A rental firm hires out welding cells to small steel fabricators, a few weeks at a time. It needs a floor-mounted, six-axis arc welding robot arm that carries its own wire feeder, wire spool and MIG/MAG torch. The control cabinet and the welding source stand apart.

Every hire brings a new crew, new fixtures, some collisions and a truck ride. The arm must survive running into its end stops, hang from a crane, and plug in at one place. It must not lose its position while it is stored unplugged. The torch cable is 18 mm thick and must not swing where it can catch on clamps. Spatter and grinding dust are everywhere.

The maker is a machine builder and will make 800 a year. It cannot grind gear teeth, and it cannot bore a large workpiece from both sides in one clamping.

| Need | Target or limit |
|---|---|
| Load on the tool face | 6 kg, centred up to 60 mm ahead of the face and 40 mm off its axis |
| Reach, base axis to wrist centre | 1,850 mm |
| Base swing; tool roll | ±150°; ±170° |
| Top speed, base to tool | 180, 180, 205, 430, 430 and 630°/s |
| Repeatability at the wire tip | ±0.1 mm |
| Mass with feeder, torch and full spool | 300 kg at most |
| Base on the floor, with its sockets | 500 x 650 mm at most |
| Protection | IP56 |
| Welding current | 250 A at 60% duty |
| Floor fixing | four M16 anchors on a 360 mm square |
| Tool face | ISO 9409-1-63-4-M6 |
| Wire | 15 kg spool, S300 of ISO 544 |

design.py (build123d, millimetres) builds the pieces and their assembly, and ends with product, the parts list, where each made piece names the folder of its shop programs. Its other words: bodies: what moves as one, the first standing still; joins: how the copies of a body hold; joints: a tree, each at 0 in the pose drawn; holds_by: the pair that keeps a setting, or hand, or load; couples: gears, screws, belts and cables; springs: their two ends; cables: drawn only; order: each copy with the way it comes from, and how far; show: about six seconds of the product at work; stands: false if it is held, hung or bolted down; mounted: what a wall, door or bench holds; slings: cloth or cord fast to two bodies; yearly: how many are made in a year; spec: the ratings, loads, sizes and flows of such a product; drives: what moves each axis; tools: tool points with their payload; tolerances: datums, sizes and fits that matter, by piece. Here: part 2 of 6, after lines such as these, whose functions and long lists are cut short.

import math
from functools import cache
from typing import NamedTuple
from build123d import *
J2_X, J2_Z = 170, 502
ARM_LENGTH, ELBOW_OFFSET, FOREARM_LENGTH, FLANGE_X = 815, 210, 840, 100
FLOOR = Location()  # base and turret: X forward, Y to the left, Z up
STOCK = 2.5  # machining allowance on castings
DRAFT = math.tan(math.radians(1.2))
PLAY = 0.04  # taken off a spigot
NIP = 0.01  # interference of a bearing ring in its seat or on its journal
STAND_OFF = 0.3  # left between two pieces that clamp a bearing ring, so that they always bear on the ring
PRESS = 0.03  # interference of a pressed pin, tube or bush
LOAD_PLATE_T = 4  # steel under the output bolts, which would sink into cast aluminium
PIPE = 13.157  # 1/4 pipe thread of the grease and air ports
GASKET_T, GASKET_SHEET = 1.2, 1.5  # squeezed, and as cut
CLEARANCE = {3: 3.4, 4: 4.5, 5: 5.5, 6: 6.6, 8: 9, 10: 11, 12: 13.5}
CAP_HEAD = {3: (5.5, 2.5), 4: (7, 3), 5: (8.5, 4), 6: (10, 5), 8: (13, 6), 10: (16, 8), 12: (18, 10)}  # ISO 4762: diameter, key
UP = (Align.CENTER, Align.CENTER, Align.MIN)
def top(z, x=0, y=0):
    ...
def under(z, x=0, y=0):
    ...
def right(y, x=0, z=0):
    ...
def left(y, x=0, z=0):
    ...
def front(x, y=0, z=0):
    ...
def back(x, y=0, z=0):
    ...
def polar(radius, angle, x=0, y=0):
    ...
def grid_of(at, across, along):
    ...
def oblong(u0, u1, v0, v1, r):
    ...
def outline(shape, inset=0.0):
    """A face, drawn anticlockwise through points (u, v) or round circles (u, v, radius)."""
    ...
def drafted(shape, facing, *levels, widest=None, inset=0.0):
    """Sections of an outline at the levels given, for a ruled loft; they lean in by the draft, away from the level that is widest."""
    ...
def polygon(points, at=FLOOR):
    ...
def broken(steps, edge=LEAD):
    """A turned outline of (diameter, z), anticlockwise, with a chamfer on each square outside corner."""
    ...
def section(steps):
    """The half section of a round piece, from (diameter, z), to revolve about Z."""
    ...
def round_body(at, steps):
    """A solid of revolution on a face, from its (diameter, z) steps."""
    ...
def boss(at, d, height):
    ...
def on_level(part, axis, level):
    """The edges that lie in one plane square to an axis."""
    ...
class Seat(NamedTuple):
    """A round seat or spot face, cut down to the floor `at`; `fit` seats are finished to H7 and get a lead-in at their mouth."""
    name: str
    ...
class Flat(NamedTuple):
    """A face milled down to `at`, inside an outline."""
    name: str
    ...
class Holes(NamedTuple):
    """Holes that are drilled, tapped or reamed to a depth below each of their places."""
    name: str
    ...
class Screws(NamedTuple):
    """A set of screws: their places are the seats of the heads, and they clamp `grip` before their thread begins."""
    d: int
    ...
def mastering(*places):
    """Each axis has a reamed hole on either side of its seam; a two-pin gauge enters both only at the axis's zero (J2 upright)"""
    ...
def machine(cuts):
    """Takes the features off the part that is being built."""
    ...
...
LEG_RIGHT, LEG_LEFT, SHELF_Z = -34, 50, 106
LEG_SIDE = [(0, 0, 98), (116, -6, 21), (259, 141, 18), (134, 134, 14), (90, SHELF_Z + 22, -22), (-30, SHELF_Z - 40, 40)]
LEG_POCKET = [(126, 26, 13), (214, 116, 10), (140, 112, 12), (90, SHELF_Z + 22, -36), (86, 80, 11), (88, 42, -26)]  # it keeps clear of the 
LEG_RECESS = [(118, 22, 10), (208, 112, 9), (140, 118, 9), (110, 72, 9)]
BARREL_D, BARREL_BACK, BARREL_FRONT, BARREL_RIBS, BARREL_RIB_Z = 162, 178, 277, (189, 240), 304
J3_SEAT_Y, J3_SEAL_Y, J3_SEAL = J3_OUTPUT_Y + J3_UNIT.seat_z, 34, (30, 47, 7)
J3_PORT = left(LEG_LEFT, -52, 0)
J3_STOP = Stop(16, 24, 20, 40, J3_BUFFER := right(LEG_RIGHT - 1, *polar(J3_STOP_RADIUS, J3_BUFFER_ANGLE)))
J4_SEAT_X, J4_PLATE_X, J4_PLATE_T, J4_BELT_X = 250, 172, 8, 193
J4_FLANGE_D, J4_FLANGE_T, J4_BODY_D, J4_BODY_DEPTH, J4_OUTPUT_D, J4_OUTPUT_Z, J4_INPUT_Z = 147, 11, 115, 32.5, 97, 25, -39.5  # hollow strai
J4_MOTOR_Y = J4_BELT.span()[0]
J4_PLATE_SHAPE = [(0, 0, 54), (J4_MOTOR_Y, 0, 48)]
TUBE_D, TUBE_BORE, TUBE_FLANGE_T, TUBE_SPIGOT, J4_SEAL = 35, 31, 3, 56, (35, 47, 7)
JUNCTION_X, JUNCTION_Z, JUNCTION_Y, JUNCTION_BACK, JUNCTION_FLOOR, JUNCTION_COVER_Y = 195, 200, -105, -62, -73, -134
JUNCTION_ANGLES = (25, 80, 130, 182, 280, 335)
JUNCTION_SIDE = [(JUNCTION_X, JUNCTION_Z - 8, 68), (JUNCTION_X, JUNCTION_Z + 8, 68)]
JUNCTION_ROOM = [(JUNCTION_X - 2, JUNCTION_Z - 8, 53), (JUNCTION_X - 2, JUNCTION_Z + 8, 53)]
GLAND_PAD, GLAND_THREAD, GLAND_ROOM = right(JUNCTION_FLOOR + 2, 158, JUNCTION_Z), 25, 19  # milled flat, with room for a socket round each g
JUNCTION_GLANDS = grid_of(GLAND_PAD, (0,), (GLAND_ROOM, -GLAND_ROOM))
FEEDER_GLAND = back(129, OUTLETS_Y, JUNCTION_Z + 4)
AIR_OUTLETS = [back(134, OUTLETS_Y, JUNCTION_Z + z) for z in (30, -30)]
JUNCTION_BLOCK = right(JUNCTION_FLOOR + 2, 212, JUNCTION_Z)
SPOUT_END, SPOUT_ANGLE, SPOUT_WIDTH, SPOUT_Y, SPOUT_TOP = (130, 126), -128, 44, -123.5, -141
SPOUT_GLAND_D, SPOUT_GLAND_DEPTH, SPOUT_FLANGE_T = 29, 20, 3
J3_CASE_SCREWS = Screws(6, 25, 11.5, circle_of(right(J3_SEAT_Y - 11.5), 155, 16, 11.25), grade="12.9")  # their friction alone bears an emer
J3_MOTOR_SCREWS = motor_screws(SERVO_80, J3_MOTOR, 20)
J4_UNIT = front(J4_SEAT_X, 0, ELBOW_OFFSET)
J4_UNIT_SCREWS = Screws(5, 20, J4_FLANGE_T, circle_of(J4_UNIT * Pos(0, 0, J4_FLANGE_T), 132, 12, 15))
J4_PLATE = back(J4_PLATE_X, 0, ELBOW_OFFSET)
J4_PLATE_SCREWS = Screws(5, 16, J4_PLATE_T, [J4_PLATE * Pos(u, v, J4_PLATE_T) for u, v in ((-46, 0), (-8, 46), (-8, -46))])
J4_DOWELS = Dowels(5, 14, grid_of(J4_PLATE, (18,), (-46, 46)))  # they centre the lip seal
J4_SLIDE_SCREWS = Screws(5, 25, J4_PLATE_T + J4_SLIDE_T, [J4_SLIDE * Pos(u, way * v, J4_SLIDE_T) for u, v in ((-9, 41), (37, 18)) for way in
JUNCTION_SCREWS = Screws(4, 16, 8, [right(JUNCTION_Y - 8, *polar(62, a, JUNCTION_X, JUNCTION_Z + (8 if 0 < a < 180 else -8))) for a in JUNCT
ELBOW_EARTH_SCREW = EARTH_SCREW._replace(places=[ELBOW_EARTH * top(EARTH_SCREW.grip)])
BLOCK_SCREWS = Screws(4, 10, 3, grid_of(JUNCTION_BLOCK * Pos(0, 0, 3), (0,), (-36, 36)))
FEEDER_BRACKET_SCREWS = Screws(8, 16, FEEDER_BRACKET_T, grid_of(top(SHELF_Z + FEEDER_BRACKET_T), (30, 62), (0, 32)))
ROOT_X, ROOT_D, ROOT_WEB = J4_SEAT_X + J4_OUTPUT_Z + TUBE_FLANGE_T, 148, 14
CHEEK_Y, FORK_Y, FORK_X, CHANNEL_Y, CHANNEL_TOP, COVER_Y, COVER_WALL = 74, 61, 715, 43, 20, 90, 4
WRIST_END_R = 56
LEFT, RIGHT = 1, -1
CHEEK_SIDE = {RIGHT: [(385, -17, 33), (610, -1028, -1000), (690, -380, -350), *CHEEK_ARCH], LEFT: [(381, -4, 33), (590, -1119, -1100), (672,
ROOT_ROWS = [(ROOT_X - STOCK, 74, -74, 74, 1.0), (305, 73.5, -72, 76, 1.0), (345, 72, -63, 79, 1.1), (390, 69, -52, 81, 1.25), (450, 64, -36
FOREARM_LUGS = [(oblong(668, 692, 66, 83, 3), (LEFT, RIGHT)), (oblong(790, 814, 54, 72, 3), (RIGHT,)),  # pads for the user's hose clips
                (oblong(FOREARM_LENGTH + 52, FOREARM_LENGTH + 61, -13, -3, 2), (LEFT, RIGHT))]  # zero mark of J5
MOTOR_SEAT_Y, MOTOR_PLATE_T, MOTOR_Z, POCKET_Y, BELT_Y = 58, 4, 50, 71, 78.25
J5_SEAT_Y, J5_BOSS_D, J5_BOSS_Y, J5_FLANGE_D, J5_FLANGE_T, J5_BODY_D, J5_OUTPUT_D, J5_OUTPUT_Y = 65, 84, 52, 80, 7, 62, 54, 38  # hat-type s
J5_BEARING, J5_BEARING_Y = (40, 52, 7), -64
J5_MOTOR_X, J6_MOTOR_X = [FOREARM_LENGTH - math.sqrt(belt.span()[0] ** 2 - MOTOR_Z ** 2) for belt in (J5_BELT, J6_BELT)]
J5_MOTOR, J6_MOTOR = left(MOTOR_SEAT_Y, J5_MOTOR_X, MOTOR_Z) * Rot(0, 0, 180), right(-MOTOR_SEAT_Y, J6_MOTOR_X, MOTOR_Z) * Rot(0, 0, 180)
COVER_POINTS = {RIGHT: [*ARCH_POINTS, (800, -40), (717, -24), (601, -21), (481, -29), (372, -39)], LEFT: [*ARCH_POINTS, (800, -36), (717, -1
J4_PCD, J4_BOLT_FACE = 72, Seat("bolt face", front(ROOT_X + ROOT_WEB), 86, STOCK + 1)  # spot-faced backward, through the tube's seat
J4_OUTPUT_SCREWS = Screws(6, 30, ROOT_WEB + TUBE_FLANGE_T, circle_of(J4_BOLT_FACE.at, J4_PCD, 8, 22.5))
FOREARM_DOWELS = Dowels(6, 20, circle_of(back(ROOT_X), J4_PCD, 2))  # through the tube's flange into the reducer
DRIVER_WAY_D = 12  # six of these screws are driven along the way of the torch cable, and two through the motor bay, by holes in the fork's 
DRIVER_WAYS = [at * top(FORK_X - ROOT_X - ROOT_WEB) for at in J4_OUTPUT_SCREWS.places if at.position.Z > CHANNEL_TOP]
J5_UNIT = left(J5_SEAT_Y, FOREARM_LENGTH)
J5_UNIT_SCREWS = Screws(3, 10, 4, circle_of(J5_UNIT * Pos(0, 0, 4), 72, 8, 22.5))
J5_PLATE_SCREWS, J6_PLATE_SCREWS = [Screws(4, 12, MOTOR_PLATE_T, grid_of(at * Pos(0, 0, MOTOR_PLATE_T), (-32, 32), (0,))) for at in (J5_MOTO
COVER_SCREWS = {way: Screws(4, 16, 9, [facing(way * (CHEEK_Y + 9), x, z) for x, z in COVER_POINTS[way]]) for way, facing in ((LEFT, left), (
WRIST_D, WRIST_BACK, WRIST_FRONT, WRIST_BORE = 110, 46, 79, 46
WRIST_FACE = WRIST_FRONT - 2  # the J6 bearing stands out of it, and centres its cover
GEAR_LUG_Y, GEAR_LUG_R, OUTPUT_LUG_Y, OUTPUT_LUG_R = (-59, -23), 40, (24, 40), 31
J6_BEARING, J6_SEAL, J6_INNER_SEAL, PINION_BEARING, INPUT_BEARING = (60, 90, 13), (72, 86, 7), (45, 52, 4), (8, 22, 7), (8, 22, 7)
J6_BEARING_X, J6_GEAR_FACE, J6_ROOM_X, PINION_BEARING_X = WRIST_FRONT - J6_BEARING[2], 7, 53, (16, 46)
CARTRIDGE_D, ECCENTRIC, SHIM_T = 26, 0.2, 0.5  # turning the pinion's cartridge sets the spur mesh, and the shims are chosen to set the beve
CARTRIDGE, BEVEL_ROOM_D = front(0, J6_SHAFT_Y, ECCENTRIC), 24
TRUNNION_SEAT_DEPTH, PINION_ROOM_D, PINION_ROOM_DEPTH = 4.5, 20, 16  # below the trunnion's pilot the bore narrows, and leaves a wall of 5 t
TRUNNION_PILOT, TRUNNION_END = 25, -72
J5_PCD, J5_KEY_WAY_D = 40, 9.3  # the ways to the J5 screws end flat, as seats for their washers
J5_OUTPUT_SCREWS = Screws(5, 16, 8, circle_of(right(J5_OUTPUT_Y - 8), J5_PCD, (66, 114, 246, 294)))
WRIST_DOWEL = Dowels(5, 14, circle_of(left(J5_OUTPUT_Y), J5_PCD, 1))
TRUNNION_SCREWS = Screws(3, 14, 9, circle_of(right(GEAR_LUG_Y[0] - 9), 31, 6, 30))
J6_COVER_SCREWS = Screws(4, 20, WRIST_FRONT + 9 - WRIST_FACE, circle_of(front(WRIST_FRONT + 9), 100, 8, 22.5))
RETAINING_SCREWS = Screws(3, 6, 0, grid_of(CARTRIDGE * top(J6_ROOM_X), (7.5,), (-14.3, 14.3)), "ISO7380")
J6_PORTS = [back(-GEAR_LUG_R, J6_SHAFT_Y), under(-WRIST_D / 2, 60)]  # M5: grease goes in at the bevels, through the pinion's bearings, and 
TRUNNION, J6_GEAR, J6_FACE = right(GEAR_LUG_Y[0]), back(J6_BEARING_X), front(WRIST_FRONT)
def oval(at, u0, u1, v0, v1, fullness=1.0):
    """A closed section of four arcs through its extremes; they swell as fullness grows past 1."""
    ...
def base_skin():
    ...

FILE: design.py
@cache
def base_room():
    inside = DRUM_D - 2 * BASE_WALL
    with BuildPart() as room:
        add(round_body(FLOOR, [(FLOOR_OPENING, -30), (FLOOR_OPENING, FOOT_HEIGHT), (inside - 16, FOOT_HEIGHT), (inside - 1, FOOT_HEIGHT + 8), (inside - 5, DECK_UNDER - 2), (inside - 21, DECK_UNDER + 6),
                               (190, DECK_UNDER + 6), (178, DECK_UNDER - STOCK), (SLEEVE_D - 8, DECK_UNDER - STOCK), (SLEEVE_D - 8, DECK_TOP + STOCK), (196, DECK_TOP + STOCK), (210, WELL_FLOOR),
                               (inside - 21, WELL_FLOOR), (inside - 6, DECK_TOP + 2), (inside - 8, DRUM_TOP + 30)]))
        extrude(outline([(-298, -124, 16), (-264, -124, 14), (-198, -84, 14), (-198, 84, 14), (-264, 124, 14), (-298, 124, 16)]).moved(top(BASE_WALL)), BOX_TOP - 2 * BASE_WALL - 2)
        add(round_body(front(0, 0, LOOP_Z), [(TRANSIT_D + 24, x) for x in TRANSIT_X]), mode=Mode.SUBTRACT)  # collar of the cable transit
        add(round_body(front(0, 0, LOOP_Z), [(TRANSIT_D, TRANSIT_X[0] - 5), (TRANSIT_D, TRANSIT_X[1] + 5)]))
        extrude(outline(PANEL_OPENING).moved(PANEL_FACE * Pos(0, 0, -30)), 60)
        add(round_body(J1_BUFFER, [(60, -J1_STOP.depth - 8), (66, -10)]), mode=Mode.SUBTRACT)
    return room.part


def base_cuts():
    anchors = grid_of(top(FOOT_HEIGHT - 2), (-ANCHOR_SPACING / 2, ANCHOR_SPACING / 2), (-ANCHOR_SPACING / 2, ANCHOR_SPACING / 2))
    return [Flat("foot", under(0), oblong(BOX_X - 40, FOOT / 2 + 40, -FOOT / 2 - 40, FOOT / 2 + 40, 40), 10),
            Seat("floor plate recess", under(FLOOR_PLATE_Z), FLOOR_PLATE_D + 2, FLOOR_PLATE_Z + 1), FLOOR_SCREWS.tapped("floor plate"),
            Seat("bolt face", under(DECK_UNDER), 192, 4), Seat("O-ring recess", under(DECK_UNDER + 1.2), SLEEVE_D + 4.5, 2), SLEEVE_SCREWS.tapped("sleeve"), J1_OUTPUT_SCREWS.cleared("reducer bolts"),
            Seat("rim", top(DRUM_TOP), DRUM_D + 60, 10), Seat("deck", top(DECK_TOP), 216, 4),
            Seat("reducer seat", top(J1_OUTPUT_Z), J1_UNIT.output, DECK_TOP - J1_OUTPUT_Z, True), Seat("sleeve bore", top(DECK_UNDER - 4), SLEEVE_D + 0.5, 30),
            Seat("grease sump", top(J1_SUMP_Z), 120, J1_OUTPUT_Z - J1_SUMP_Z), Holes("grease riser", [top(J1_SUMP_Z, *polar(J1_RISER_R, J1_INLET_ANGLE))], 6, J1_SUMP_Z - J1_INLET_Z),
            Holes("grease way", [J1_INLET], 10, DRUM_D / 2 - J1_RISER_R + 2, point=118), Holes("grease inlet", [J1_INLET], PIPE, 13, "tap", 118),
            Holes("well drains", WELL_DRAINS, WELL_DRAIN_D, 28, point=118), *J1_STOP.cuts(), J1_DOWELS.seats("reducer dowel"), mastering(J1_MASTER * Pos(0, -10)),
            *[Seat("anchor spot face", at, 34, 3) for at in anchors], Holes("anchor holes", [at * under(2 - FOOT_HEIGHT) for at in anchors], ANCHOR_HOLE, FOOT_HEIGHT),
            Holes("eye bolt threads", grid_of(under(0), (-EYE_X, EYE_X), (-EYE_Y, EYE_Y)), EYE_THREAD, FOOT_HEIGHT + 4, "tap"),
            Holes("dowel holes", grid_of(under(0), (0,), (-DOWEL_Y, DOWEL_Y)), DOWEL_HOLE, DOWEL_DEPTH, "ream"),
            Flat("panel face", PANEL_FACE, oblong(-BOX_WIDTH / 2 - 30, BOX_WIDTH / 2 + 30, -105, 105, 30), 10), PANEL_SCREWS.tapped("panel")]


def finished(skin, room, cuts):
    with BuildPart() as casting:
        add(skin)
        add(room, mode=Mode.SUBTRACT)
        machine(cuts)
    return casting.part


def make_base():
    return finished(base_skin(), base_room(), base_cuts())


@cache
def turret_skin():
    with BuildPart() as skin:
        with Locations(top(TURRET_UNDER - 10)):
            Box(500, 500, SCOOP[0][0] + 10 - TURRET_UNDER, align=UP)
        for rows in (SCOOP[:3], SCOOP[2:]):  # the hollow flank that the lower arm sweeps past
            loft([oval(top(z), rear, fore, -near, far) for z, rear, fore, near, far in rows])
        with BuildPart():  # buttress under the arm's hub
            loft(drafted(WEDGE_SIDE, right, 30, 0, -155, widest=0), ruled=True)
            extrude(polygon(WEDGE_FLANK, front(-20)), 290, dir=(1, 0, 0), mode=Mode.SUBTRACT)
        loft([oval(top(z), rear, fore, -near, far) for z, rear, fore, near, far in TULIP], mode=Mode.INTERSECT)
        extrude(polygon(WEDGE_FRONT, right(40)), 240, dir=(0, -1, 0), mode=Mode.SUBTRACT)
        with BuildPart() as ring:  # shoulder ring on its leg
            loft(drafted(RING_SIDE, right, -0.5, RING_WIDTH - 1), ruled=True)
            fillet(on_level(ring, Axis.Y, -0.5), 3)
            fillet(on_level(ring, Axis.Y, RING_WIDTH - 1), 7)
        add(boss(left(RING_WIDTH - 4, J2_X, J2_Z), GUARD_SEAT_D, 4 + STOCK))
        loft(drafted(OUTLET_SIDE, right, 0, OUTLET_Y - STOCK, inset=DRAFT * OUTLET_Y), ruled=True)
        loft(drafted(oblong(-112, -20, 229, TURRET_TOP - 2.5, 8), right, 90, SPOOL_PAD_Y + STOCK, inset=-2), ruled=True)  # pad of the spool bracket
        for angle in J2_LUG_ANGLES:
            loft(drafted(oblong(J2_STOP_RADIUS - 15, J2_STOP_RADIUS + 15, -11, 11, 3), lambda y: right(y, J2_X, J2_Z) * Rot(0, 0, angle), 20, 0, J2_LUG_Y, widest=0), ruled=True)
        (near, far), (foot, shoulder, run_out), half = J1_DOG_X, J1_DOG_Z, J1_DOG_WIDTH / 2
        extrude(outline(oblong(near, far, -half, half, 12)).moved(top(foot)), TURRET_UNDER + 2 - foot)  # J1 dog, and its root
        loft([outline([(172, 6 - J1_DOG_ROOT / 2, 6), (x - 12, 12 - half, 12), (x - 12, half - 12, 12), (172, J1_DOG_ROOT / 2 - 6, 6)]).moved(top(z))
              for x, z in ((far, TURRET_UNDER + 1), (far, shoulder), (near + 6, run_out))], ruled=True)
        extrude(outline(oblong(-10, 10, -19, 19, 8)).moved(POINTER * Pos(0, 0, -4)), 5.5)
        for at in HOOD_SCREWS.mouths():
            extrude(outline(oblong(-11, 11, -26, 10, 9)).moved(at * Pos(0, 0, -14)), 14)
    return skin.part


@cache
def turret_room():
    with BuildPart() as room:
        loft([oval(top(z), -179, fore, -near, 180) for z, fore, near in ((TRAY_Z, 172, 158), (TURRET_TOP - TURRET_WALL, 158, 118))])  # cable tray
        loft([outline([(WEDGE_ROOM_BACK + 10, side + 10, 10), (fore - r, side + r, r), (fore - 10, WEDGE_ROOM_Y - 10, 10), (WEDGE_ROOM_BACK + 10, WEDGE_ROOM_Y - 10, 10)]).moved(top(z))
              for z, fore, side, r in WEDGE_ROOM], ruled=True)  # inside the buttress
        with BuildPart():  # inside the rim
            loft([oval(top(z), rear, fore - RIM_WALL, -near, far - RIM_WALL) for z, rear, fore, near, far in TULIP])
            extrude(outline(RIM_ROOM).moved(top(TURRET_TOP - TURRET_WALL)), -60, mode=Mode.INTERSECT)
        extrude(outline([(-130, 256, 16), (-52, 256, 16), (-76, 286, 16), (-130, 286, 16)]).moved(right(-30)), -OUTLET_Y)
        extrude(outline([(72, 280, 16), (152, 258, 16), (246, 366, 12), (170, 502, -138), (70, 380, 12)]).moved(right(97)), 86)  # inside the leg
        extrude(outline(oblong(4, 40, 296, 328, 10)).moved(front(30)), 40)  # way of the J2 leads into it
        add(round_body(top(226), [(212, 0), (206, GEAR_ROOF - 232), (194, GEAR_ROOF + STOCK - 226)]), mode=Mode.SUBTRACT)  # gear case
        extrude(outline(oblong(-66, 59.5, -66, 84, 12)).moved(top(J1_MOTOR_Z - 25, *J1_MOTOR_XY)), 25 + STOCK, mode=Mode.SUBTRACT)
        add(round_body(top(226, *J1_MOTOR_XY), [(84, 0), (88, 26), (124, 40)]), mode=Mode.SUBTRACT)
        extrude(outline(oblong(-170, 46, -41, 60, 16)).moved(top(J1_MOTOR_Z + 6)), 120)  # opening under the hood
        add(round_body(BUSH_SCREWS.mouths()[2], [(28, J1_MOTOR_Z + 6 - GEAR_ROOF - STOCK), (28, 130)]))  # room for the drill and the driver
        extrude(outline(oblong(-72, 72, -72, 72, 12)).moved(top(J1_MOTOR_Z + STOCK, *J1_MOTOR_XY)), 120 - STOCK)
        add(round_body(FLOOR, [(J1_UNIT.pilot - 5, 170), (J1_UNIT.pilot - 5, 215.5), (184, 215.5), (182, J1_BEARING_Z - STOCK), (66, J1_BEARING_Z - STOCK), (66, J1_MOTOR_Z + 20)]))
        add(round_body(top(0, *J1_MOTOR_XY), [(64, 233), (68, 256), (SERVO_130.pilot - 5, 268), (SERVO_130.pilot - 5, J1_MOTOR_Z + 20)]))
        revolve(section([(270, 170), (358, 170), (356, 217), (344, 224), (282, 224), (270, 217)]), Axis.Z)  # relief round the reducer
        extrude(polygon(FEED_RIB, Rot(0, 0, FEED_RIB_ANGLE) * right(0)), FEED_RIB_WIDTH / 2, both=True, mode=Mode.SUBTRACT)
        add(round_body(left(0, J2_X, J2_Z), [(J2_UNIT.pilot - 5, -30), (J2_UNIT.pilot - 5, 40), (218, 48), (218, 80), (206, 87), (172, 87), (90, 87), (80, 79), (52, 79), (52, RING_WIDTH + 30)]))
    return room.part


def turret_cuts():
    j1, j2, motor = J1_BEARING_Z + J1_BEARING[2], (J2_X, J2_Z), top(J1_MOTOR_Z, *J1_MOTOR_XY)
    return [Seat("underside", under(TURRET_UNDER), 386, 4), Seat("J1 reducer seat", under(J1_OUTPUT_Z + J1_UNIT.length + 1), J1_UNIT.pilot, J1_UNIT.length + 1 - J1_UNIT.seat_z, True),
            Seat("gear room", under(J1_BEARING_Z), 180, 6), Seat("J1 bearing seat", under(j1), J1_BEARING[1], J1_BEARING[2], True), Seat("bearing relief", under(J1_SEAL_Z), 93, 4),
            Seat("J1 seal seat", under(J1_SEAL_Z + J1_SEAL[2]), J1_SEAL[1], J1_SEAL[2], True), J1_CASE_SCREWS.tapped("J1 reducer"),
            Seat("J1 pick-up bore", BUSH * under(1), J1_PICK_UP, GEAR_ROOF + STOCK + 1 - J1_SEAL_Z - J1_SEAL[2], True), Seat("J2 pick-up bore", left(J2_SEAL_Y - 6, *j2), J2_PICK_UP, 6, True),
            Flat("J1 motor face", motor, oblong(-70, 60, -70, 70, 6), 4), Seat("O-ring recess", motor * top(-1.5), SERVO_130.pilot + 5.4, 1.5),
            Seat("J1 motor seat", motor * top(-8), SERVO_130.pilot, 6.5, True), Seat("pinion room", top(230.5, *J1_MOTOR_XY), 62, 6),
            J1_MOTOR_SCREWS.tapped("J1 motor"), Flat("earth pad", TURRET_EARTH, oblong(-11, 30, -11, 11, 10), 4), TURRET_EARTH_SCREW.tapped("earth screw"),
            Seat("J1 port face", J1_PORT, 24, 4), Holes("J1 grease port", [J1_PORT], PIPE, 29, "tap"),
            BUSH_SCREWS.tapped("cable bush"), Holes("tray drains", TRAY_DRAINS, DRAIN_D, 22, point=118), mastering(J1_MASTER * Pos(0, 11), front(J2_X + RING_D / 2, 30, J2_Z)),
            Flat("J2 port face", J2_PORT, oblong(-45, 45, -75, 55, 5), 8), Holes("J2 grease port", [J2_PORT], PIPE, 16, "tap"),
            Seat("J2 flange recess", right(J2_SEAT_Y, *j2), J2_UNIT.flange + 1.5, J2_SEAT_Y + 3), Seat("J2 reducer seat", right(J2_SEAT_Y + 28, *j2), J2_UNIT.pilot, 28, True),
            J2_CASE_SCREWS.tapped("J2 reducer"), Flat("pointer pad", POINTER, oblong(-15, 15, -24, 24, 12), 3), POINTER_SCREWS.tapped("pointer"),
            Flat("outlet face", right(OUTLET_Y), oblong(-185, 15, 223, 345, 20), 5), OUTLET_SCREWS.tapped("outlet plate"),
            HOOD_SCREWS.tapped("hood")._replace(depth=11),
            Seat("J2 motor face", left(RING_WIDTH, *j2), RING_D, 4), Seat("J2 motor seat", left(RING_WIDTH - 10, *j2), SERVO_130.pilot, 10, True),
            Seat("J2 seal seat", left(J2_SEAL_Y, *j2), J2_SEAL[1], RING_WIDTH - 10 - J2_SEAL_Y, True), J2_MOTOR_SCREWS.tapped("J2 motor"), GUARD_SCREWS.tapped("guard"),
            Seat("lead hole face", J2_LEAD_HOLE, J2_LEAD_HOLE_D + 10, 3), Seat("lead hole", J2_LEAD_HOLE * top(-12), J2_LEAD_HOLE_D, 13),
            Flat("spool pad", left(SPOOL_PAD_Y), oblong(-135, 5, -325, -210, 20), 5), SPOOL_BRACKET_SCREWS.tapped("spool bracket")]


def make_turret():
    return finished(turret_skin(), turret_room(), turret_cuts())


def beyond(curve, y, shift=0.0):
    """All that lies between a face of the lower arm, drawn as (y, z) points, and the level y."""
    line = Edge.make_spline([Vector(u + shift, v) for u, v in curve])
    corners = [line @ 1, Vector(y, curve[-1][1]), Vector(y, curve[0][1]), line @ 0]
    return Solid.extrude(Face(Wire([line, *[Edge.make_line(a, b) for a, b in zip(corners, corners[1:])]])).moved(front(-220)), (440, 0, 0))


def bevel(shift=0.0):
    """All that lies outside the bevel along the back of the lower arm."""
    y = ARM_OUTER_FACE[4][0] + shift
    return Solid.extrude(polygon([(ARM_CREASE_X + 60, y - 60 * ARM_BEVEL), (ARM_CREASE_X - 100, y + 100 * ARM_BEVEL), (ARM_CREASE_X - 100, y - 30), (ARM_CREASE_X + 60, y - 30)], top(-140)), (0, 0, 1080))

@cache
def lower_arm_skin():
    with BuildPart() as skin:
        loft(drafted(ARM_SIDE, right, -125, ARM_PARTING, -20, widest=ARM_PARTING), ruled=True)
        add([beyond(ARM_OUTER_FACE, -140), beyond(ARM_INNER_FACE, 0)], mode=Mode.SUBTRACT)
        fillet([edge for face in skin.faces().sort_by(SortBy.AREA)[-2:] for edge in face.edges()], ARM_EDGE)
        add(bevel(), mode=Mode.SUBTRACT)
        with BuildPart():
            flanks = section([(2 * (BEAD_RADIUS + side), -y) for side, y in ((-7, -105), (7, -105), (3, -125), (-3, -125))])
            add(Solid.revolve(flanks, BEAD_ANGLES[1] - BEAD_ANGLES[0], Axis.Z).moved(right(0, *BEAD_CENTRE) * Rot(0, 0, BEAD_ANGLES[0])))
            add(beyond(ARM_OUTER_FACE, -140, -BEAD_HEIGHT), mode=Mode.SUBTRACT)
        add(boss(left(ARM_FLOOR), J2_HUB_D, J2_HUB_Y + STOCK - ARM_FLOOR))
        add(boss(left(ARM_FLOOR, 0, ARM_LENGTH), J3_HUB_D, J3_HUB_Y + STOCK - ARM_FLOOR))
        for dog in (J3_DOG, J3_BACK_DOG):
            loft(drafted(dog, right, ARM_FLOOR + 2, J3_DOG_Y), ruled=True)
        add(boss(J2_BUFFER * Pos(0, 0, -30), 2 * J2_STOP.pin, 30 + STOCK))
        add([boss(at * Pos(0, 0, -8), 21, 9.5) for at in WELD_CLAMP_SCREWS.mouths()])
    return skin.part


@cache
def lower_arm_room():
    with BuildPart() as room:
        with BuildPart():  # tunnel for the harness
            extrude(outline(ARM_TUNNEL).moved(right(ARM_FLOOR - 0.5)), 50)
            add([beyond(ARM_OUTER_FACE, -140, ARM_WALL), bevel(ARM_WALL)], mode=Mode.SUBTRACT)
            loft([outline(ARM_PAD, inset).moved(right(y)) for y, inset in ARM_PAD_LEVELS], ruled=True, mode=Mode.SUBTRACT)
        loft(drafted(ARM_LOWER_OPENING, right, ARM_FLOOR, -150, widest=-150, inset=-1.5), ruled=True)
        loft(drafted(ARM_UPPER_OPENING, right, ARM_FLOOR, -150, widest=-150, inset=-1.5), ruled=True)
        add(round_body(right(ARM_FLOOR + 1, 0, ARM_LENGTH), [(J3_HUB_D - 2, 0), (J3_HUB_D - 4, 26), (J3_HUB_D - 10, 32), (J3_HUB_D - 30, ARM_FLOOR + 1 - J3_DISH_Y), (J3_CAP_D + 6, ARM_FLOOR + 1 - J3_DISH_Y), (J3_CAP_D + 2, ARM_FLOOR + 2.5 - J3_DISH_Y)]), mode=Mode.SUBTRACT)
        with BuildPart():  # hollow of the elbow hub, open toward the tunnel
            extrude(outline([(0, ARM_LENGTH, 68)]).moved(right(J3_OUTPUT_Y - 9)), 31)
            extrude(outline(oblong(-28, 28, ARM_LENGTH - 90, ARM_LENGTH - 50, 6)).moved(right(ARM_FLOOR - 1)), 21)
            extrude(outline([(0, ARM_LENGTH, (J3_DOWEL_PCD + J3_DOWELS.d) / 2 + J3_DOWEL_WALL)]).moved(right(-50)), 60, mode=Mode.SUBTRACT)  # boss of the bolts and dowels
        add([boss(at * Pos(0, 0, -10), 20, 11.5) for at in HARNESS_CLAMP_SCREWS.mouths()], mode=Mode.SUBTRACT)
        add([round_body(at, [(14, -17), (20, -6)]) for at in WELD_CLAMP_SCREWS.mouths()], mode=Mode.SUBTRACT)
    return room.part


def lower_arm_cuts():
    j3 = (0, ARM_LENGTH)
    return [Seat("J2 hub face", left(J2_HUB_Y), J2_HUB_D + 8, 4), Seat("J2 seat", left(J2_OUTPUT_Y), J2_UNIT.output, J2_HUB_Y - J2_OUTPUT_Y, True), Seat("J2 grease room", left(J2_OUTPUT_Y - 30), 88, 31),
            Seat("J3 hub face", left(J3_HUB_Y, *j3), J3_HUB_D + 8, 4), Seat("J3 case relief", left(J3_OUTPUT_Y + 2.5, *j3), J3_UNIT.nose + 3, 6), Seat("J3 seat", left(J3_OUTPUT_Y, *j3), J3_UNIT.output, 2.5, True),
            Seat("stop boss face", J2_BUFFER, 2 * J2_STOP.pin + 2, 4), J2_STOP.cuts()[1], J2_DOWELS.seats("J2 dowel"), J3_DOWELS.seats("J3 dowels"), mastering(front(105, -50), back(0.5 - J3_HUB_D / 2, -54, ARM_LENGTH + J3_MASTER_Z)),
            *[Flat("load plate seat", at, [(u, v, r + 1) for u, v, r in J2_LOAD_SHAPE], LOAD_PLATE_T + 5) for at in J2_LOAD_PLATES], J2_OUTPUT_SCREWS.cleared("J2 bolts"), J2_RIM_SCREWS.cleared("J2 outer bolts"),
            Seat("drain face", J2_PORT_OUT, 20, 5), Holes("J2 drain port", [J2_PORT_OUT], PIPE, 39, "tap"), Seat("J2 drain way", left(J2_OUTPUT_Y - 4, *polar(48, J2_DRAIN_ANGLE)), 52, 4),
            Holes("J3 drain way", [J3_PORT_OUT], 8, J3_OUTPUT_Y - J3_SCREW_Y + 0.5), Holes("J3 drain port", [J3_PORT_OUT], PIPE, 13, "tap"),
            Seat("cap face", right(J3_DISH_Y, *j3), J3_CAP_D + 8, 3), Seat("cap seat", right(J3_SCREW_Y, *j3), J3_CAP_SEAT, J3_SCREW_Y - J3_DISH_Y, True), J3_OUTPUT_SCREWS.cleared("J3 bolts"),
            Flat("pry notch", right(J3_DISH_Y + 2.5, *j3), oblong(-J3_CAP_D / 2 - 15, 4 - J3_CAP_SEAT / 2, -6, 6, 4), 5),
            *[Seat("clamp pad", at, 22, 3) for at in HARNESS_CLAMP_SCREWS.mouths() + WELD_CLAMP_SCREWS.mouths()], HARNESS_CLAMP_SCREWS.tapped("harness clamps"), WELD_CLAMP_SCREWS.tapped("cable clamps")]


def make_lower_arm():
    return finished(lower_arm_skin(), lower_arm_room(), lower_arm_cuts())


@cache
def elbow_skin():
    with BuildPart() as skin:
        loft(drafted(LEG_SIDE, right, LEG_RIGHT, 0, LEG_LEFT - 1, widest=0), ruled=True)
        fillet(on_level(skin, Axis.Y, LEG_RIGHT) + on_level(skin, Axis.Y, LEG_LEFT - 1), 7)
        loft(drafted(LEG_POCKET, right, -16, LEG_LEFT + 1, widest=LEG_LEFT + 1), ruled=True, mode=Mode.SUBTRACT)
        loft(drafted(LEG_RECESS, right, LEG_RIGHT - 1, LEG_RIGHT + 6), ruled=True, mode=Mode.SUBTRACT)
        add(boss(left(LEG_LEFT - 4), 132, 4 + STOCK))
        add([boss(J3_BUFFER * top(-12), J3_STOP.pin + 20, 11), boss(J3_BUFFER * top(-12), J3_STOP.sleeve + 2, 13.5)])  # round the stop pin
        loft(drafted([(96, -6, 4), (124, -4, 3), (98, 8, 4)], right, LEG_RIGHT + 8, LEG_RIGHT - 9), ruled=True)  # zero mark
        add(round_body(front(0, 0, ELBOW_OFFSET), [(BARREL_D - 16, BARREL_BACK), (BARREL_D - 5, BARREL_BACK + 2), (BARREL_D, BARREL_BACK + 8), (BARREL_D, BARREL_FRONT - 2), (BARREL_D - 4, BARREL_FRONT + STOCK)]))
        with BuildPart() as lobe:  # belt case
            extrude(outline(J4_PLATE_SHAPE).moved(front(J4_PLATE_X - STOCK, 0, ELBOW_OFFSET)), 50)
            split(bisect_by=Plane((J4_PLATE_X + 43, 0, 0), z_dir=(1, DRAFT, 0)), keep=Keep.BOTTOM)
            fillet(lobe.faces().sort_by(Axis.X)[-1].edges(), 5)
        for x in BARREL_RIBS:  # pads for the user's equipment
            loft(drafted(oblong(x - 9, x + 9, 250, BARREL_RIB_Z + STOCK, 3), right, -48, 0, 48, widest=0), ruled=True)
        with BuildPart():  # junction box
            loft(drafted(JUNCTION_SIDE, right, -10, JUNCTION_Y - STOCK, inset=-2), ruled=True)
            with Locations((BARREL_BACK + 4, JUNCTION_BACK, JUNCTION_Z)):
                Box(100, 100, 200, align=(Align.MAX, Align.MIN, Align.CENTER), mode=Mode.SUBTRACT)
        loft([outline(oblong(-half, half, low, 134, 3)).moved(right(y, JUNCTION_X - 15)) for y, half, low in ((-24, 7, 92), (-92, 4, 122))])  # gusset under it
        extrude(outline(oblong(14, 76, -14, 44, 8)).moved(top(SHELF_Z - 8)), 8 + STOCK)
    return skin.part


@cache
def elbow_room():
    with BuildPart() as room:
        add(round_body(front(0, 0, ELBOW_OFFSET), [(80, J4_PLATE_X - 30), (80, 203), (J4_BODY_D - 5, 206), (J4_BODY_D - 5, J4_SEAT_X + STOCK), (J4_FLANGE_D - 4, J4_SEAT_X + STOCK), (J4_FLANGE_D - 4, BARREL_FRONT + 30)]))
        extrude(outline([(0, 0, 39.5), (J4_MOTOR_Y, 0, 34)]).moved(front(J4_PLATE_X - 30, 0, ELBOW_OFFSET)), 66)
        add(round_body(left(0), [(J3_UNIT.pilot - 5, -60), (J3_UNIT.pilot - 6, 26), (124, 30), (40, 30), (40, LEG_LEFT + 30)]))
        loft(drafted(JUNCTION_ROOM, right, JUNCTION_Y - 30, JUNCTION_FLOOR), ruled=True)
    return room.part


def elbow_cuts():
    axis = (0, ELBOW_OFFSET)
    return [Seat("J3 flange recess", right(J3_SEAT_Y), J3_UNIT.flange + 1.5, J3_SEAT_Y - LEG_RIGHT + 2), Seat("J3 reducer seat", right(J3_OUTPUT_Y + J3_UNIT.length + 1), J3_UNIT.pilot, J3_UNIT.length + 1 - J3_UNIT.seat_z, True),
            J3_CASE_SCREWS.tapped("J3 reducer"), *J3_STOP.cuts(), mastering(back(-97.5, -20, J3_MASTER_Z), left(BARREL_D / 2 + 0.5, 240, ELBOW_OFFSET)),
            Flat("junction face", right(JUNCTION_Y), [(x, z, r + 15) for x, z, r in JUNCTION_SIDE], 4), JUNCTION_SCREWS.tapped("junction cover"),
            Flat("block pad", JUNCTION_BLOCK, oblong(-36, 17, -43, 43, 10), 3), BLOCK_SCREWS.tapped("connector block"), ELBOW_EARTH_SCREW.tapped("earth screw"),
            Seat("J3 motor face", left(LEG_LEFT), 140, 4), Seat("J3 motor seat", left(LEG_LEFT - 5), SERVO_80.pilot, 5, True), Seat("J3 seal seat", left(J3_SEAL_Y), J3_SEAL[1], LEG_LEFT - 5 - J3_SEAL_Y, True),
            Seat("J3 pick-up bore", left(J3_SEAL_Y - 9), J3_PICK_UP, 9, True), J3_MOTOR_SCREWS.tapped("J3 motor"), Holes("J3 grease port", [J3_PORT], PIPE, 23, "tap"),
            Seat("barrel face", front(BARREL_FRONT, *axis), BARREL_D + 4, 4), Seat("J4 flange recess", J4_UNIT, J4_FLANGE_D + 2, BARREL_FRONT - J4_SEAT_X + 1),
            Seat("J4 reducer seat", front(J4_SEAT_X - J4_BODY_DEPTH - 1.5, *axis), J4_BODY_D, J4_BODY_DEPTH + 1.5, True), J4_UNIT_SCREWS.tapped("J4 reducer"),
            Flat("motor plate face", J4_PLATE, [(u, v, r + 2) for u, v, r in J4_PLATE_SHAPE], 4), J4_PLATE_SCREWS.tapped("motor plate"), J4_SLIDE_SCREWS.tapped("motor slide"), J4_DOWELS.seats("plate dowels"),
            Flat("feeder shelf", top(SHELF_Z), oblong(-60, 82, -44, 60, 12), 4), FEEDER_BRACKET_SCREWS.tapped("feeder bracket"),
            Flat("rib faces", top(BARREL_RIB_Z), oblong(BARREL_RIBS[0] - 19, BARREL_RIBS[1] + 19, -60, 60, 10), 4),
            Holes("user threads", [top(BARREL_RIB_Z, x, y) for x in BARREL_RIBS for y in (-30, 30)], 6, 10, "tap"),
            Flat("gland pad", GLAND_PAD, [(0, -GLAND_ROOM, GLAND_ROOM), (0, GLAND_ROOM, GLAND_ROOM)], JUNCTION_FLOOR + 3 - JUNCTION_Y),
            Holes("gland threads", JUNCTION_GLANDS, GLAND_THREAD, 12, "tap"), Seat("gland face", FEEDER_GLAND, 27, 4), Holes("feeder gland", [FEEDER_GLAND], 20, 16, "tap"),
            *[Seat("outlet face", at, 17, 9) for at in AIR_OUTLETS], Holes("air outlets", AIR_OUTLETS, PIPE, 18, "tap")]


def make_elbow_housing():
    return finished(elbow_skin(), elbow_room(), elbow_cuts())


def cover_room(way, *levels):
    """The room under a forearm cover, less the bosses of the cover's screws."""
    with BuildPart() as room:
        loft(drafted(CHEEK_SIDE[way], lambda y: right(way * y), *levels, inset=4.5), ruled=True)
        lean = DRAFT * (1 if levels[0] < levels[1] else -1)
        add([round_body(at, [(11.5 - 60 * lean, -30), (11.5 + 60 * lean, 30)]) for at in COVER_SCREWS[way].mouths()], mode=Mode.SUBTRACT)
    return room.part


@cache
def forearm_skin():
    with BuildPart() as skin:
        loft([outline(CHEEK_SIDE[RIGHT]).moved(right(-CHEEK_Y - STOCK)), outline(CHEEK_SIDE[RIGHT], -DRAFT * CHEEK_Y).moved(right(0)), outline(CHEEK_SIDE[LEFT]).moved(right(CHEEK_Y + STOCK))], ruled=True)
        loft([oval(front(x), -half, half, low, high, fullness) for x, half, low, high, fullness in ROOT_ROWS])
        for lug, cheeks in FOREARM_LUGS:
            for way in cheeks:
                loft(drafted(lug, lambda y: right(way * y), FORK_Y - 6, CHEEK_Y - 3), ruled=True)
    return skin.part


@cache
def forearm_room():
    with BuildPart() as room:
        extrude(outline(oblong(348, FORK_X + 60, -CHANNEL_Y, CHANNEL_Y, CHANNEL_Y - 3)).moved(top(-110)), 110 + CHANNEL_TOP)  # way of the torch cable, open below
        extrude(outline(oblong(FORK_X, 960, -FORK_Y, FORK_Y, 22)).moved(top(-110)), 230)  # fork
        add(round_body(left(J5_BOSS_Y, FOREARM_LENGTH), [(J5_BOSS_D - 6, 0), (J5_BOSS_D, 3), (J5_BOSS_D, 12)]), mode=Mode.SUBTRACT)
        add(round_body(front(0), [(TUBE_SPIGOT - 5, ROOT_X - 30), (TUBE_SPIGOT - 5, ROOT_X + ROOT_WEB + STOCK), (J4_BOLT_FACE.d - 6, ROOT_X + ROOT_WEB + STOCK),
                                  (J4_BOLT_FACE.d - 2, ROOT_X + ROOT_WEB), (122, ROOT_X + ROOT_WEB), (134, ROOT_X + ROOT_WEB + 8), (116, 335), (90, 372), (70, 392)]))
        extrude(outline([(352, 40, 14), (692, 40, 14), (690, 53, 14), (570, 65, 12), (400, 67, 13), (374, 58, 14)]).moved(right(MOTOR_SEAT_Y - 9)), 2 * MOTOR_SEAT_Y - 18)  # motor bay
        for way in (LEFT, RIGHT):  # belt cases
            with BuildPart():
                add(cover_room(way, CHEEK_Y + 20, CHANNEL_Y + 9))
                extrude(outline(oblong(FORK_X - 8, 960, -POCKET_Y + 1, POCKET_Y - 1, 26)).moved(top(-110)), 230, mode=Mode.SUBTRACT)
                add(round_body(front(0), [(146, 330), (132, 340), (100, 380)]), mode=Mode.SUBTRACT)
                x = J5_MOTOR_X if way == LEFT else J6_MOTOR_X
                extrude(outline(oblong(x - 39, x + 39, MOTOR_Z - 26, MOTOR_Z + 45, 7)).moved(right(MOTOR_SEAT_Y + 1.5)), 2 * MOTOR_SEAT_Y + 3, mode=Mode.SUBTRACT)
        for x, tail in ((J5_MOTOR_X, RIGHT), (J6_MOTOR_X, LEFT)):  # each motor is plugged at its tail, under the far cover, where its lead comes out of the bay by a slot
            extrude(outline(oblong(x - 25, x + 25, MOTOR_Z - 22.5, MOTOR_Z + 22.5, 4)).moved(right(CHEEK_Y)), 2 * CHEEK_Y)
            extrude(outline(oblong(x - 59, x - 18, MOTOR_Z - 9, MOTOR_Z + 9, 6)).moved(right(tail * 36)), CHEEK_Y - 36, dir=(0, tail, 0))
    return room.part


CHEEK_FACE = oblong(338, 930, -115, 115, 30)


def forearm_cuts():
    seats = [Flat("motor plate seat", at, oblong(-41, 41, -25, 25, 6.5), 3) for at in (J5_MOTOR, J6_MOTOR)]
    return [Flat("left cheek", left(CHEEK_Y), CHEEK_FACE, 5), COVER_SCREWS[LEFT].tapped("left cover"), seats[0], Holes("J5 motor plate", J5_PLATE_SCREWS.mouths(), 4, 11, "tap"),
            Seat("J5 flange recess", J5_UNIT, J5_FLANGE_D + 1.5, 8), Seat("J5 reducer seat", left(J5_BOSS_Y - 1, FOREARM_LENGTH), J5_BODY_D, J5_SEAT_Y - J5_BOSS_Y + 1, True), J5_UNIT_SCREWS.tapped("J5 reducer"),
            Flat("right cheek", right(-CHEEK_Y), CHEEK_FACE, 5), COVER_SCREWS[RIGHT].tapped("right cover"), seats[1], Holes("J6 motor plate", J6_PLATE_SCREWS.mouths(), 4, 11, "tap"),
            Seat("J5 bearing seat", right(J5_BEARING_Y, FOREARM_LENGTH), J5_BEARING[1] - 2 * NIP, POCKET_Y - 1 + J5_BEARING_Y, True), Seat("trunnion hole", right(-FORK_Y + 1, FOREARM_LENGTH), 49.5, 6),
            Seat("root face", back(ROOT_X), ROOT_D + 20, 5), Seat("tube seat", back(ROOT_X + ROOT_WEB + 4), TUBE_SPIGOT, ROOT_WEB + 4, True), J4_BOLT_FACE, FOREARM_DOWELS.seats("dowels")._replace(depth=ROOT_WEB + STOCK + 0.5),
            Holes("J4 bolts", [at * under(-ROOT_WEB) for at in J4_OUTPUT_SCREWS.places], CLEARANCE[J4_OUTPUT_SCREWS.d], ROOT_WEB + STOCK + 0.5),
            Holes("driver ways", DRIVER_WAYS, DRIVER_WAY_D, 20, point=118), mastering(left(ROOT_D / 2 + 0.5, ROOT_X + 8), under(-WRIST_END_R - 1, FOREARM_LENGTH, -65.5))]


def make_forearm():
    return finished(forearm_skin(), forearm_room(), forearm_cuts())


def forearm_cover_skin(way):
    with BuildPart() as skin:
        loft(drafted(CHEEK_SIDE[way], lambda y: right(way * y), CHEEK_Y + GASKET_T - STOCK, COVER_Y), ruled=True)
        fillet(on_level(skin, Axis.Y, way * COVER_Y), 3.5)
    return skin.part


def forearm_cover_room(way):
    return cover_room(way, CHEEK_Y - 10, COVER_Y - COVER_WALL)


def forearm_cover_cuts(way):
    inner = right if way == LEFT else left
    return [*COVER_SCREWS[way].spot_faces("screw pocket", 8, 8), Flat("gasket face", inner(way * (CHEEK_Y + GASKET_T)), CHEEK_FACE, 5),
            Holes("screw holes", [inner(way * (CHEEK_Y + GASKET_T), x, z) for x, z in COVER_POINTS[way]], CLEARANCE[4], COVER_SCREWS[way].grip - 1)]


def make_left_forearm_cover():
    return finished(forearm_cover_skin(LEFT), forearm_cover_room(LEFT), forearm_cover_cuts(LEFT))


def make_right_forearm_cover():
    return finished(forearm_cover_skin(RIGHT), forearm_cover_room(RIGHT), forearm_cover_cuts(RIGHT))


def spout(y):
    """X runs out of the spout of the junction cover, from its mouth."""
    return right(y, *SPOUT_END) * Rot(0, 0, SPOUT_ANGLE)


JUNCTION_JOINT = JUNCTION_Y - GASKET_T + STOCK


def junction_cover_skin():
    with BuildPart() as skin:
        loft(drafted(JUNCTION_SIDE, right, JUNCTION_JOINT, JUNCTION_COVER_Y), ruled=True)
        fillet(on_level(skin, Axis.Y, JUNCTION_COVER_Y), 6)
        with BuildPart() as mouth:
            loft(drafted(oblong(-75, 0, -SPOUT_WIDTH / 2, SPOUT_WIDTH / 2, 3), spout, JUNCTION_JOINT, SPOUT_TOP), ruled=True)
            chamfer(on_level(mouth, Axis.Y, SPOUT_TOP), 1.5)
            split(bisect_by=Plane(spout(SPOUT_TOP) * Pos(-44, 0) * Rot(0, -15, 0)), keep=Keep.BOTTOM)  # it runs out into the cover's face
    return skin.part


def junction_cover_room():
    with BuildPart() as room:
        loft(drafted(JUNCTION_ROOM, right, JUNCTION_JOINT + 1, JUNCTION_COVER_Y + 5, inset=1), ruled=True)
    return room.part


SPOUT_MOUTH = spout(SPOUT_Y) * Rot(0, 90, 0) * top(-STOCK)
SPOUT_SCREWS = Screws(3, 10, SPOUT_FLANGE_T, grid_of(SPOUT_MOUTH * top(SPOUT_FLANGE_T), (-11.5, 11.5), (-16.5, 16.5)), "ISO7380")
SPOUT_CUTS = [Flat("spout face", SPOUT_MOUTH, oblong(-30, 30, -34, 34, 10), 4), Seat("gland seat", SPOUT_MOUTH * top(-SPOUT_GLAND_DEPTH), SPOUT_GLAND_D, SPOUT_GLAND_DEPTH, True),
              Holes("cable bore", [SPOUT_MOUTH * top(-SPOUT_GLAND_DEPTH)], HARNESS_D + 1, 27), SPOUT_SCREWS.tapped("gland screws")]


def junction_cover_cuts():
    notches = [Flat("screw notch", at * Rot(0, 0, a), [(0, 0, 4.2), (9, 0, 4.2)], 24) for at, a in zip(JUNCTION_SCREWS.places, JUNCTION_ANGLES)]
    return [*notches, JUNCTION_SCREWS.cleared("screw holes"), Flat("gasket face", left(JUNCTION_Y - GASKET_T), oblong(90, 295, -300, -90, 30), 5)]


def make_junction_cover():
    return finished(junction_cover_skin(), junction_cover_room(), junction_cover_cuts() + SPOUT_CUTS)


@cache
def wrist_skin():
    with BuildPart() as skin:
        add(round_body(front(0), [(WRIST_BORE - 6, WRIST_BACK), (WRIST_D - 24, WRIST_BACK + 1), (WRIST_D - 8, WRIST_BACK + 3), (WRIST_D, WRIST_BACK + 11), (WRIST_D, WRIST_FACE + STOCK)]))
        for (y0, y1), shape in ((GEAR_LUG_Y, [(0, 0, GEAR_LUG_R), (62, -20, 12), (62, 20, 12)]), (OUTPUT_LUG_Y, [(0, 0, OUTPUT_LUG_R), (56, -23, 12), (56, 23, 12)])):
            with BuildPart() as lug:
                extrude(outline(shape).moved(right(y1 + 0.5)), y1 - y0 + 1)
                extrude(polygon([(y0 - 0.5, 0), (y0 + 0.5, -45), (y1 - 0.5, -45), (y1 + 0.5, 0), (y1 - 0.5, 45), (y0 + 0.5, 45)], front(-50)), 140, dir=(1, 0, 0), mode=Mode.INTERSECT)
        add(boss(right(GEAR_LUG_Y[0] + 2), 54, 2 + STOCK))
        loft(drafted(oblong(-18, 58, GEAR_LUG_Y[1] - 7, GEAR_LUG_Y[1] + 1, 3), top, -44, 0, 44, widest=0, inset=-0.5), ruled=True)  # cable guide; the ways to the J5 screws come out on its face
    return skin.part


def wrist_room():
    return round_body(front(0), [(WRIST_BORE - 4, WRIST_BACK - 20), (WRIST_BORE - 4, J6_ROOM_X + STOCK), (78, J6_ROOM_X + STOCK), (80, WRIST_FACE + 25)])

def wrist_cuts():
    return [Seat("front face", front(WRIST_FACE), WRIST_D + 24, 4), Seat("J6 bearing seat", front(J6_BEARING_X), J6_BEARING[1], WRIST_FACE - J6_BEARING_X, True), Seat("gear room", front(J6_ROOM_X), 83, 14),
            Seat("cable guide seat", front(WRIST_BACK - 2), WRIST_BORE, J6_ROOM_X - WRIST_BACK + 2, True), Seat("pinion way", CARTRIDGE * top(J6_ROOM_X), CARTRIDGE_D + 1.2, 25),
            Seat("cartridge seat", CARTRIDGE * top(PINION_BEARING_X[0]), CARTRIDGE_D, J6_ROOM_X - PINION_BEARING_X[0], True), Seat("bevel room", CARTRIDGE, BEVEL_ROOM_D, 17),
            J6_COVER_SCREWS.tapped("bearing cover"), RETAINING_SCREWS.tapped("cartridge screws"), Holes("grease way", J6_PORTS[:1], 4, GEAR_LUG_R + 1, point=118), Holes("grease ports", J6_PORTS, 5, 15, "tap"),
            mastering(under(-GEAR_LUG_R - 0.5, 0, -50), top(WRIST_D / 2 + 0.5, 68)),
            Seat("trunnion face", right(GEAR_LUG_Y[0]), 58, 4), Seat("trunnion seat", right(GEAR_LUG_Y[0] + TRUNNION_SEAT_DEPTH), TRUNNION_PILOT, TRUNNION_SEAT_DEPTH, True),
            Seat("bevel pinion room", right(GEAR_LUG_Y[0] + PINION_ROOM_DEPTH), PINION_ROOM_D, PINION_ROOM_DEPTH - TRUNNION_SEAT_DEPTH), TRUNNION_SCREWS.tapped("trunnion"),
            Holes("key ways to the J5 screws", [at * Pos(0, 0, J5_OUTPUT_Y - 8 - GEAR_LUG_Y[0]) for at in J5_OUTPUT_SCREWS.places], J5_KEY_WAY_D, J5_OUTPUT_Y - 8 - GEAR_LUG_Y[0], point=180),
            Seat("J5 output seat", left(J5_OUTPUT_Y), J5_OUTPUT_D, OUTPUT_LUG_Y[1] - J5_OUTPUT_Y + 1, True), Holes("J5 screws", [at * under(0) for at in J5_OUTPUT_SCREWS.mouths()], CLEARANCE[5], 9), WRIST_DOWEL.seats("J5 dowel")]


def make_wrist_body():
    return finished(wrist_skin(), wrist_room(), wrist_cuts())


# ================================================================ turned pieces and gears, each as (diameter, z) round its half section
# In modules, off each tooth. The hobbed and hardened spur gears take 0.22 (J1) and 0.077 (J6) of centre error and run-out; their play is 0.1 at full reach and 0.15 at the wire's tip. The bevels are lapped and shimmed.
BACKLASH, BEVEL_BACKLASH = 0.04, 0.01


def flank(module, teeth, radius, shift=0.0, backlash=BACKLASH):
    """Half the angle of an involute tooth at a radius."""
    involute, base = lambda a: math.tan(a) - a, module * teeth / 2 * math.cos(math.radians(20))
    return math.degrees((math.pi / 2 + 2 * shift * math.tan(math.radians(20)) - backlash) / teeth + involute(math.radians(20)) - involute(math.acos(min(1, base / radius))))


def tooth_gaps(module, teeth):
    """The gaps of a spur gear that has a tooth on X."""
    pitch, half = module * teeth / 2, 180 / teeth
    radii = [max(pitch - module, pitch * math.cos(math.radians(20))), pitch, pitch + 1.1 * module]
    low, high = [[Vector(*polar(r, half + side * (half - flank(module, teeth, r)))) for r in radii] for side in (-1, 1)]
    root = Edge.make_three_point_arc(high[0], polar(pitch - 1.25 * module, half), low[0])
    rim = Edge.make_three_point_arc(low[2], polar(radii[2], half), high[2])
    gap = Face(Wire([Edge.make_three_point_arc(*low), rim, Edge.make_three_point_arc(*high[::-1]), root]))
    return [gap.rotate(Axis.Z, 2 * half * k) for k in range(teeth)]


def tip_d(module, teeth):
    return module * (teeth + 2)


def turned(profile, cuts=(), gear=None, groove=None):
    """A revolved piece with its holes, its groove (diameter, from, to), and with teeth (module, number, from, to) if it is a gear."""
    with BuildPart() as piece:
        revolve(section(profile), Axis.Z)
        if groove:
            d, z0, z1 = groove
            revolve(section([(d, z0), (2 * d, z0), (2 * d, z1), (d, z1)]), Axis.Z, mode=Mode.SUBTRACT)
        if gear:
            module, teeth, z0, z1 = gear
            add([Solid.extrude(gap, (0, 0, z1 - z0)).moved(top(z0)) for gap in tooth_gaps(module, teeth)], mode=Mode.SUBTRACT)
        machine(cuts)
    return piece.part


def counterbored(screws, name, height):
    return [*screws.spot_faces(name, CAP_HEAD[screws.d][0] + 1, height), screws.cleared(name)]


SLEEVE = broken([(SLEEVE_BORE, -SLEEVE_FLANGE_T), (SLEEVE_FLANGE_D, -SLEEVE_FLANGE_T), (SLEEVE_FLANGE_D, 0), (SLEEVE_D, 0), (SLEEVE_D, SLEEVE_TOP - DECK_UNDER), (SLEEVE_BORE, SLEEVE_TOP - DECK_UNDER)], 1)
SLEEVE_CUTS = [SLEEVE_SCREWS.seen_from(top(DECK_UNDER)).cleared("screw holes")]


def make_j1_cable_sleeve():
    return turned(SLEEVE, SLEEVE_CUTS)


J1_GEAR_TEETH_CUT, J1_JOURNAL_Z = (J1_MODULE, J1_GEAR_TEETH, 0, J1_GEAR_FACE), J1_BEARING_Z - J1_GEAR_Z
J1_GEAR_BLANK = broken([(J1_INPUT_BORE, 2), (J1_INPUT_FLANGE_D, 2), (J1_INPUT_FLANGE_D, 0), (tip_d(J1_MODULE, J1_GEAR_TEETH), 0), (tip_d(J1_MODULE, J1_GEAR_TEETH), J1_GEAR_FACE), (86, J1_GEAR_FACE),
                        (86, J1_JOURNAL_Z), (J1_BEARING[0] + NIP, J1_JOURNAL_Z), (J1_BEARING[0] + NIP, J1_JOURNAL_Z + J1_BEARING[2]), (J1_INPUT_BORE, J1_JOURNAL_Z + J1_BEARING[2])])
J1_GEAR_CUTS = counterbored(J1_GEAR_SCREWS, "screw seats", 6)


def make_j1_centre_gear():
    return turned(J1_GEAR_BLANK, J1_GEAR_CUTS, J1_GEAR_TEETH_CUT)


J1_PINION_TEETH_CUT, KEYWAY_TO = (J1_MODULE, J1_PINION_TEETH, 0, J1_GEAR_FACE + 2), SERVO_130.shaft / 2 + 2.8  # keyway of DIN 6885
J1_PINION_BLANK = broken([(SERVO_130.shaft, 0), (tip_d(J1_MODULE, J1_PINION_TEETH), 0), (tip_d(J1_MODULE, J1_PINION_TEETH), J1_GEAR_FACE + 2), (J1_PINION_HUB, J1_GEAR_FACE + 2),
                          (J1_PINION_HUB, J1_PINION_LENGTH), (SERVO_130.shaft, J1_PINION_LENGTH)])
J1_PINION_CUTS = [Holes("set screw", [J1_SET_SCREW * Pos(0, 0, 0.5)], 6, 9, "tap")]


def make_j1_pinion():
    with BuildPart() as pinion:
        add(turned(J1_PINION_BLANK, J1_PINION_CUTS, J1_PINION_TEETH_CUT))
        Box(KEYWAY_TO, SERVO_130.key, J1_PINION_LENGTH, align=(Align.MIN, Align.CENTER, Align.MIN), mode=Mode.SUBTRACT)
    return pinion.part


J3_CAP = broken([(0, -6), (J3_CAP_SEAT - 0.15, -6), (J3_CAP_SEAT - 0.15, 0), (J3_CAP_D, 0), (J3_CAP_D, 4), (0, 4)])
J3_CAP_GROOVE = (J3_CAP_SEAT - 3, -4.4, -1.7)  # diameter, from, to


def make_j3_cap():  # an O-ring holds it, and a blade in the notch behind it lifts it off the grease drain
    return turned(J3_CAP, groove=J3_CAP_GROOVE)


def make_j1_stop_pin():
    return turned(J1_STOP.profile())


def make_j2_stop_pin():
    return turned(J2_STOP.profile())


def make_j3_stop_pin():
    return turned(J3_STOP.profile())


TUBE_END, TUBE_BACK, TUBE_PILOT, TUBE_HUB = 21, -115, 49, 44
TUBE_FLANGE = broken([(TUBE_D, -4), (TUBE_PILOT - PLAY, -4), (TUBE_PILOT - PLAY, 0), (J4_OUTPUT_D, 0), (J4_OUTPUT_D, TUBE_FLANGE_T), (TUBE_SPIGOT - PLAY, TUBE_FLANGE_T), (TUBE_SPIGOT - PLAY, 13),
                      (TUBE_HUB, 13), (TUBE_HUB, TUBE_END + 3), (TUBE_BORE, TUBE_END + 3), (TUBE_BORE, TUBE_END), (TUBE_D, TUBE_END)])  # the tube is pressed in to a shoulder; its seat and the pilot are turned together
TUBE_FLANGE_HOLES = [at * top(-ROOT_WEB) for at in J4_OUTPUT_SCREWS.places] + [at * under(0) for at in FOREARM_DOWELS.places]
TUBE_FLANGE_CUTS = [Holes("screw and dowel holes", [front(ROOT_X - TUBE_FLANGE_T).inverse() * at for at in TUBE_FLANGE_HOLES], CLEARANCE[J4_OUTPUT_SCREWS.d], TUBE_FLANGE_T + 0.5)]


def make_j4_tube_flange():
    return turned(TUBE_FLANGE, TUBE_FLANGE_CUTS)


CABLE_TUBE = broken([(TUBE_BORE, TUBE_BACK), (TUBE_D + 1.5 * PRESS, TUBE_BACK), (TUBE_D + 1.5 * PRESS, TUBE_END), (TUBE_BORE, TUBE_END)], 0.6)


def make_j4_cable_tube():
    return turned(CABLE_TUBE)


TRUNNION_LENGTH, INPUT_BEARING_Z = GEAR_LUG_Y[0] - TRUNNION_END, (-3, 6)
INPUT_SPACER_T = INPUT_BEARING_Z[1] - INPUT_BEARING_Z[0] - INPUT_BEARING[2]
TRUNNION_BLANK = broken([(INPUT_BEARING[1] - NIP, -4), (TRUNNION_PILOT - PLAY, -4), (TRUNNION_PILOT - PLAY, 0), (44, 0), (44, GEAR_LUG_Y[0] - J5_BEARING_Y), (J5_BEARING[0] + NIP, GEAR_LUG_Y[0] - J5_BEARING_Y),
                         (J5_BEARING[0] + NIP, TRUNNION_LENGTH), (INPUT_BEARING[1] - NIP, TRUNNION_LENGTH), (INPUT_BEARING[1] - NIP, INPUT_BEARING_Z[1]), (19, INPUT_BEARING_Z[1]),
                         (19, INPUT_BEARING_Z[0] + INPUT_BEARING[2]), (INPUT_BEARING[1] - NIP, INPUT_BEARING_Z[0] + INPUT_BEARING[2])], 0.3)
TRUNNION_CUTS = counterbored(TRUNNION_SCREWS.seen_from(TRUNNION), "screw seats", 5)


def make_j5_trunnion():
    return turned(TRUNNION_BLANK, TRUNNION_CUTS)


STUB_D, SHAFT_FLAT, CROSS_PIN, COLLAR_Z = 6, 3.5, 2, INPUT_BEARING_Z[0] - SHIM_T - 1
PINION_PIN, WHEEL_PIN = front(0, 0, COLLAR_Z - 2), front(0, 0, 11.5)  # each bevel gear is pressed on its shaft, and pinned across
J6_PULLEY_Z, J6_END_WASHER, J6_KEY = BELT_Y + GEAR_LUG_Y[0], (3.2, 12, 1.5), (2, 2, 8)  # square-ended key of DIN 6885
J6_SHAFT_END, J6_KEYWAY_X = J6_PULLEY_Z + 2.45, INPUT_BEARING[0] / 2 - 1.2
J6_END_SCREW = Screws(3, 10, J6_END_WASHER[2] + STAND_OFF, [top(J6_SHAFT_END + STAND_OFF + J6_END_WASHER[2])], "ISO7380")  # it clamps the pulley and both inner rings against the shaft's collar
J6_INPUT_SHAFT = broken([(0, -12), (STUB_D + 2 * NIP, -12), (STUB_D + 2 * NIP, COLLAR_Z), (11, COLLAR_Z), (11, COLLAR_Z + 1), (INPUT_BEARING[0], COLLAR_Z + 1), (INPUT_BEARING[0], J6_SHAFT_END), (0, J6_SHAFT_END)], 0.3)
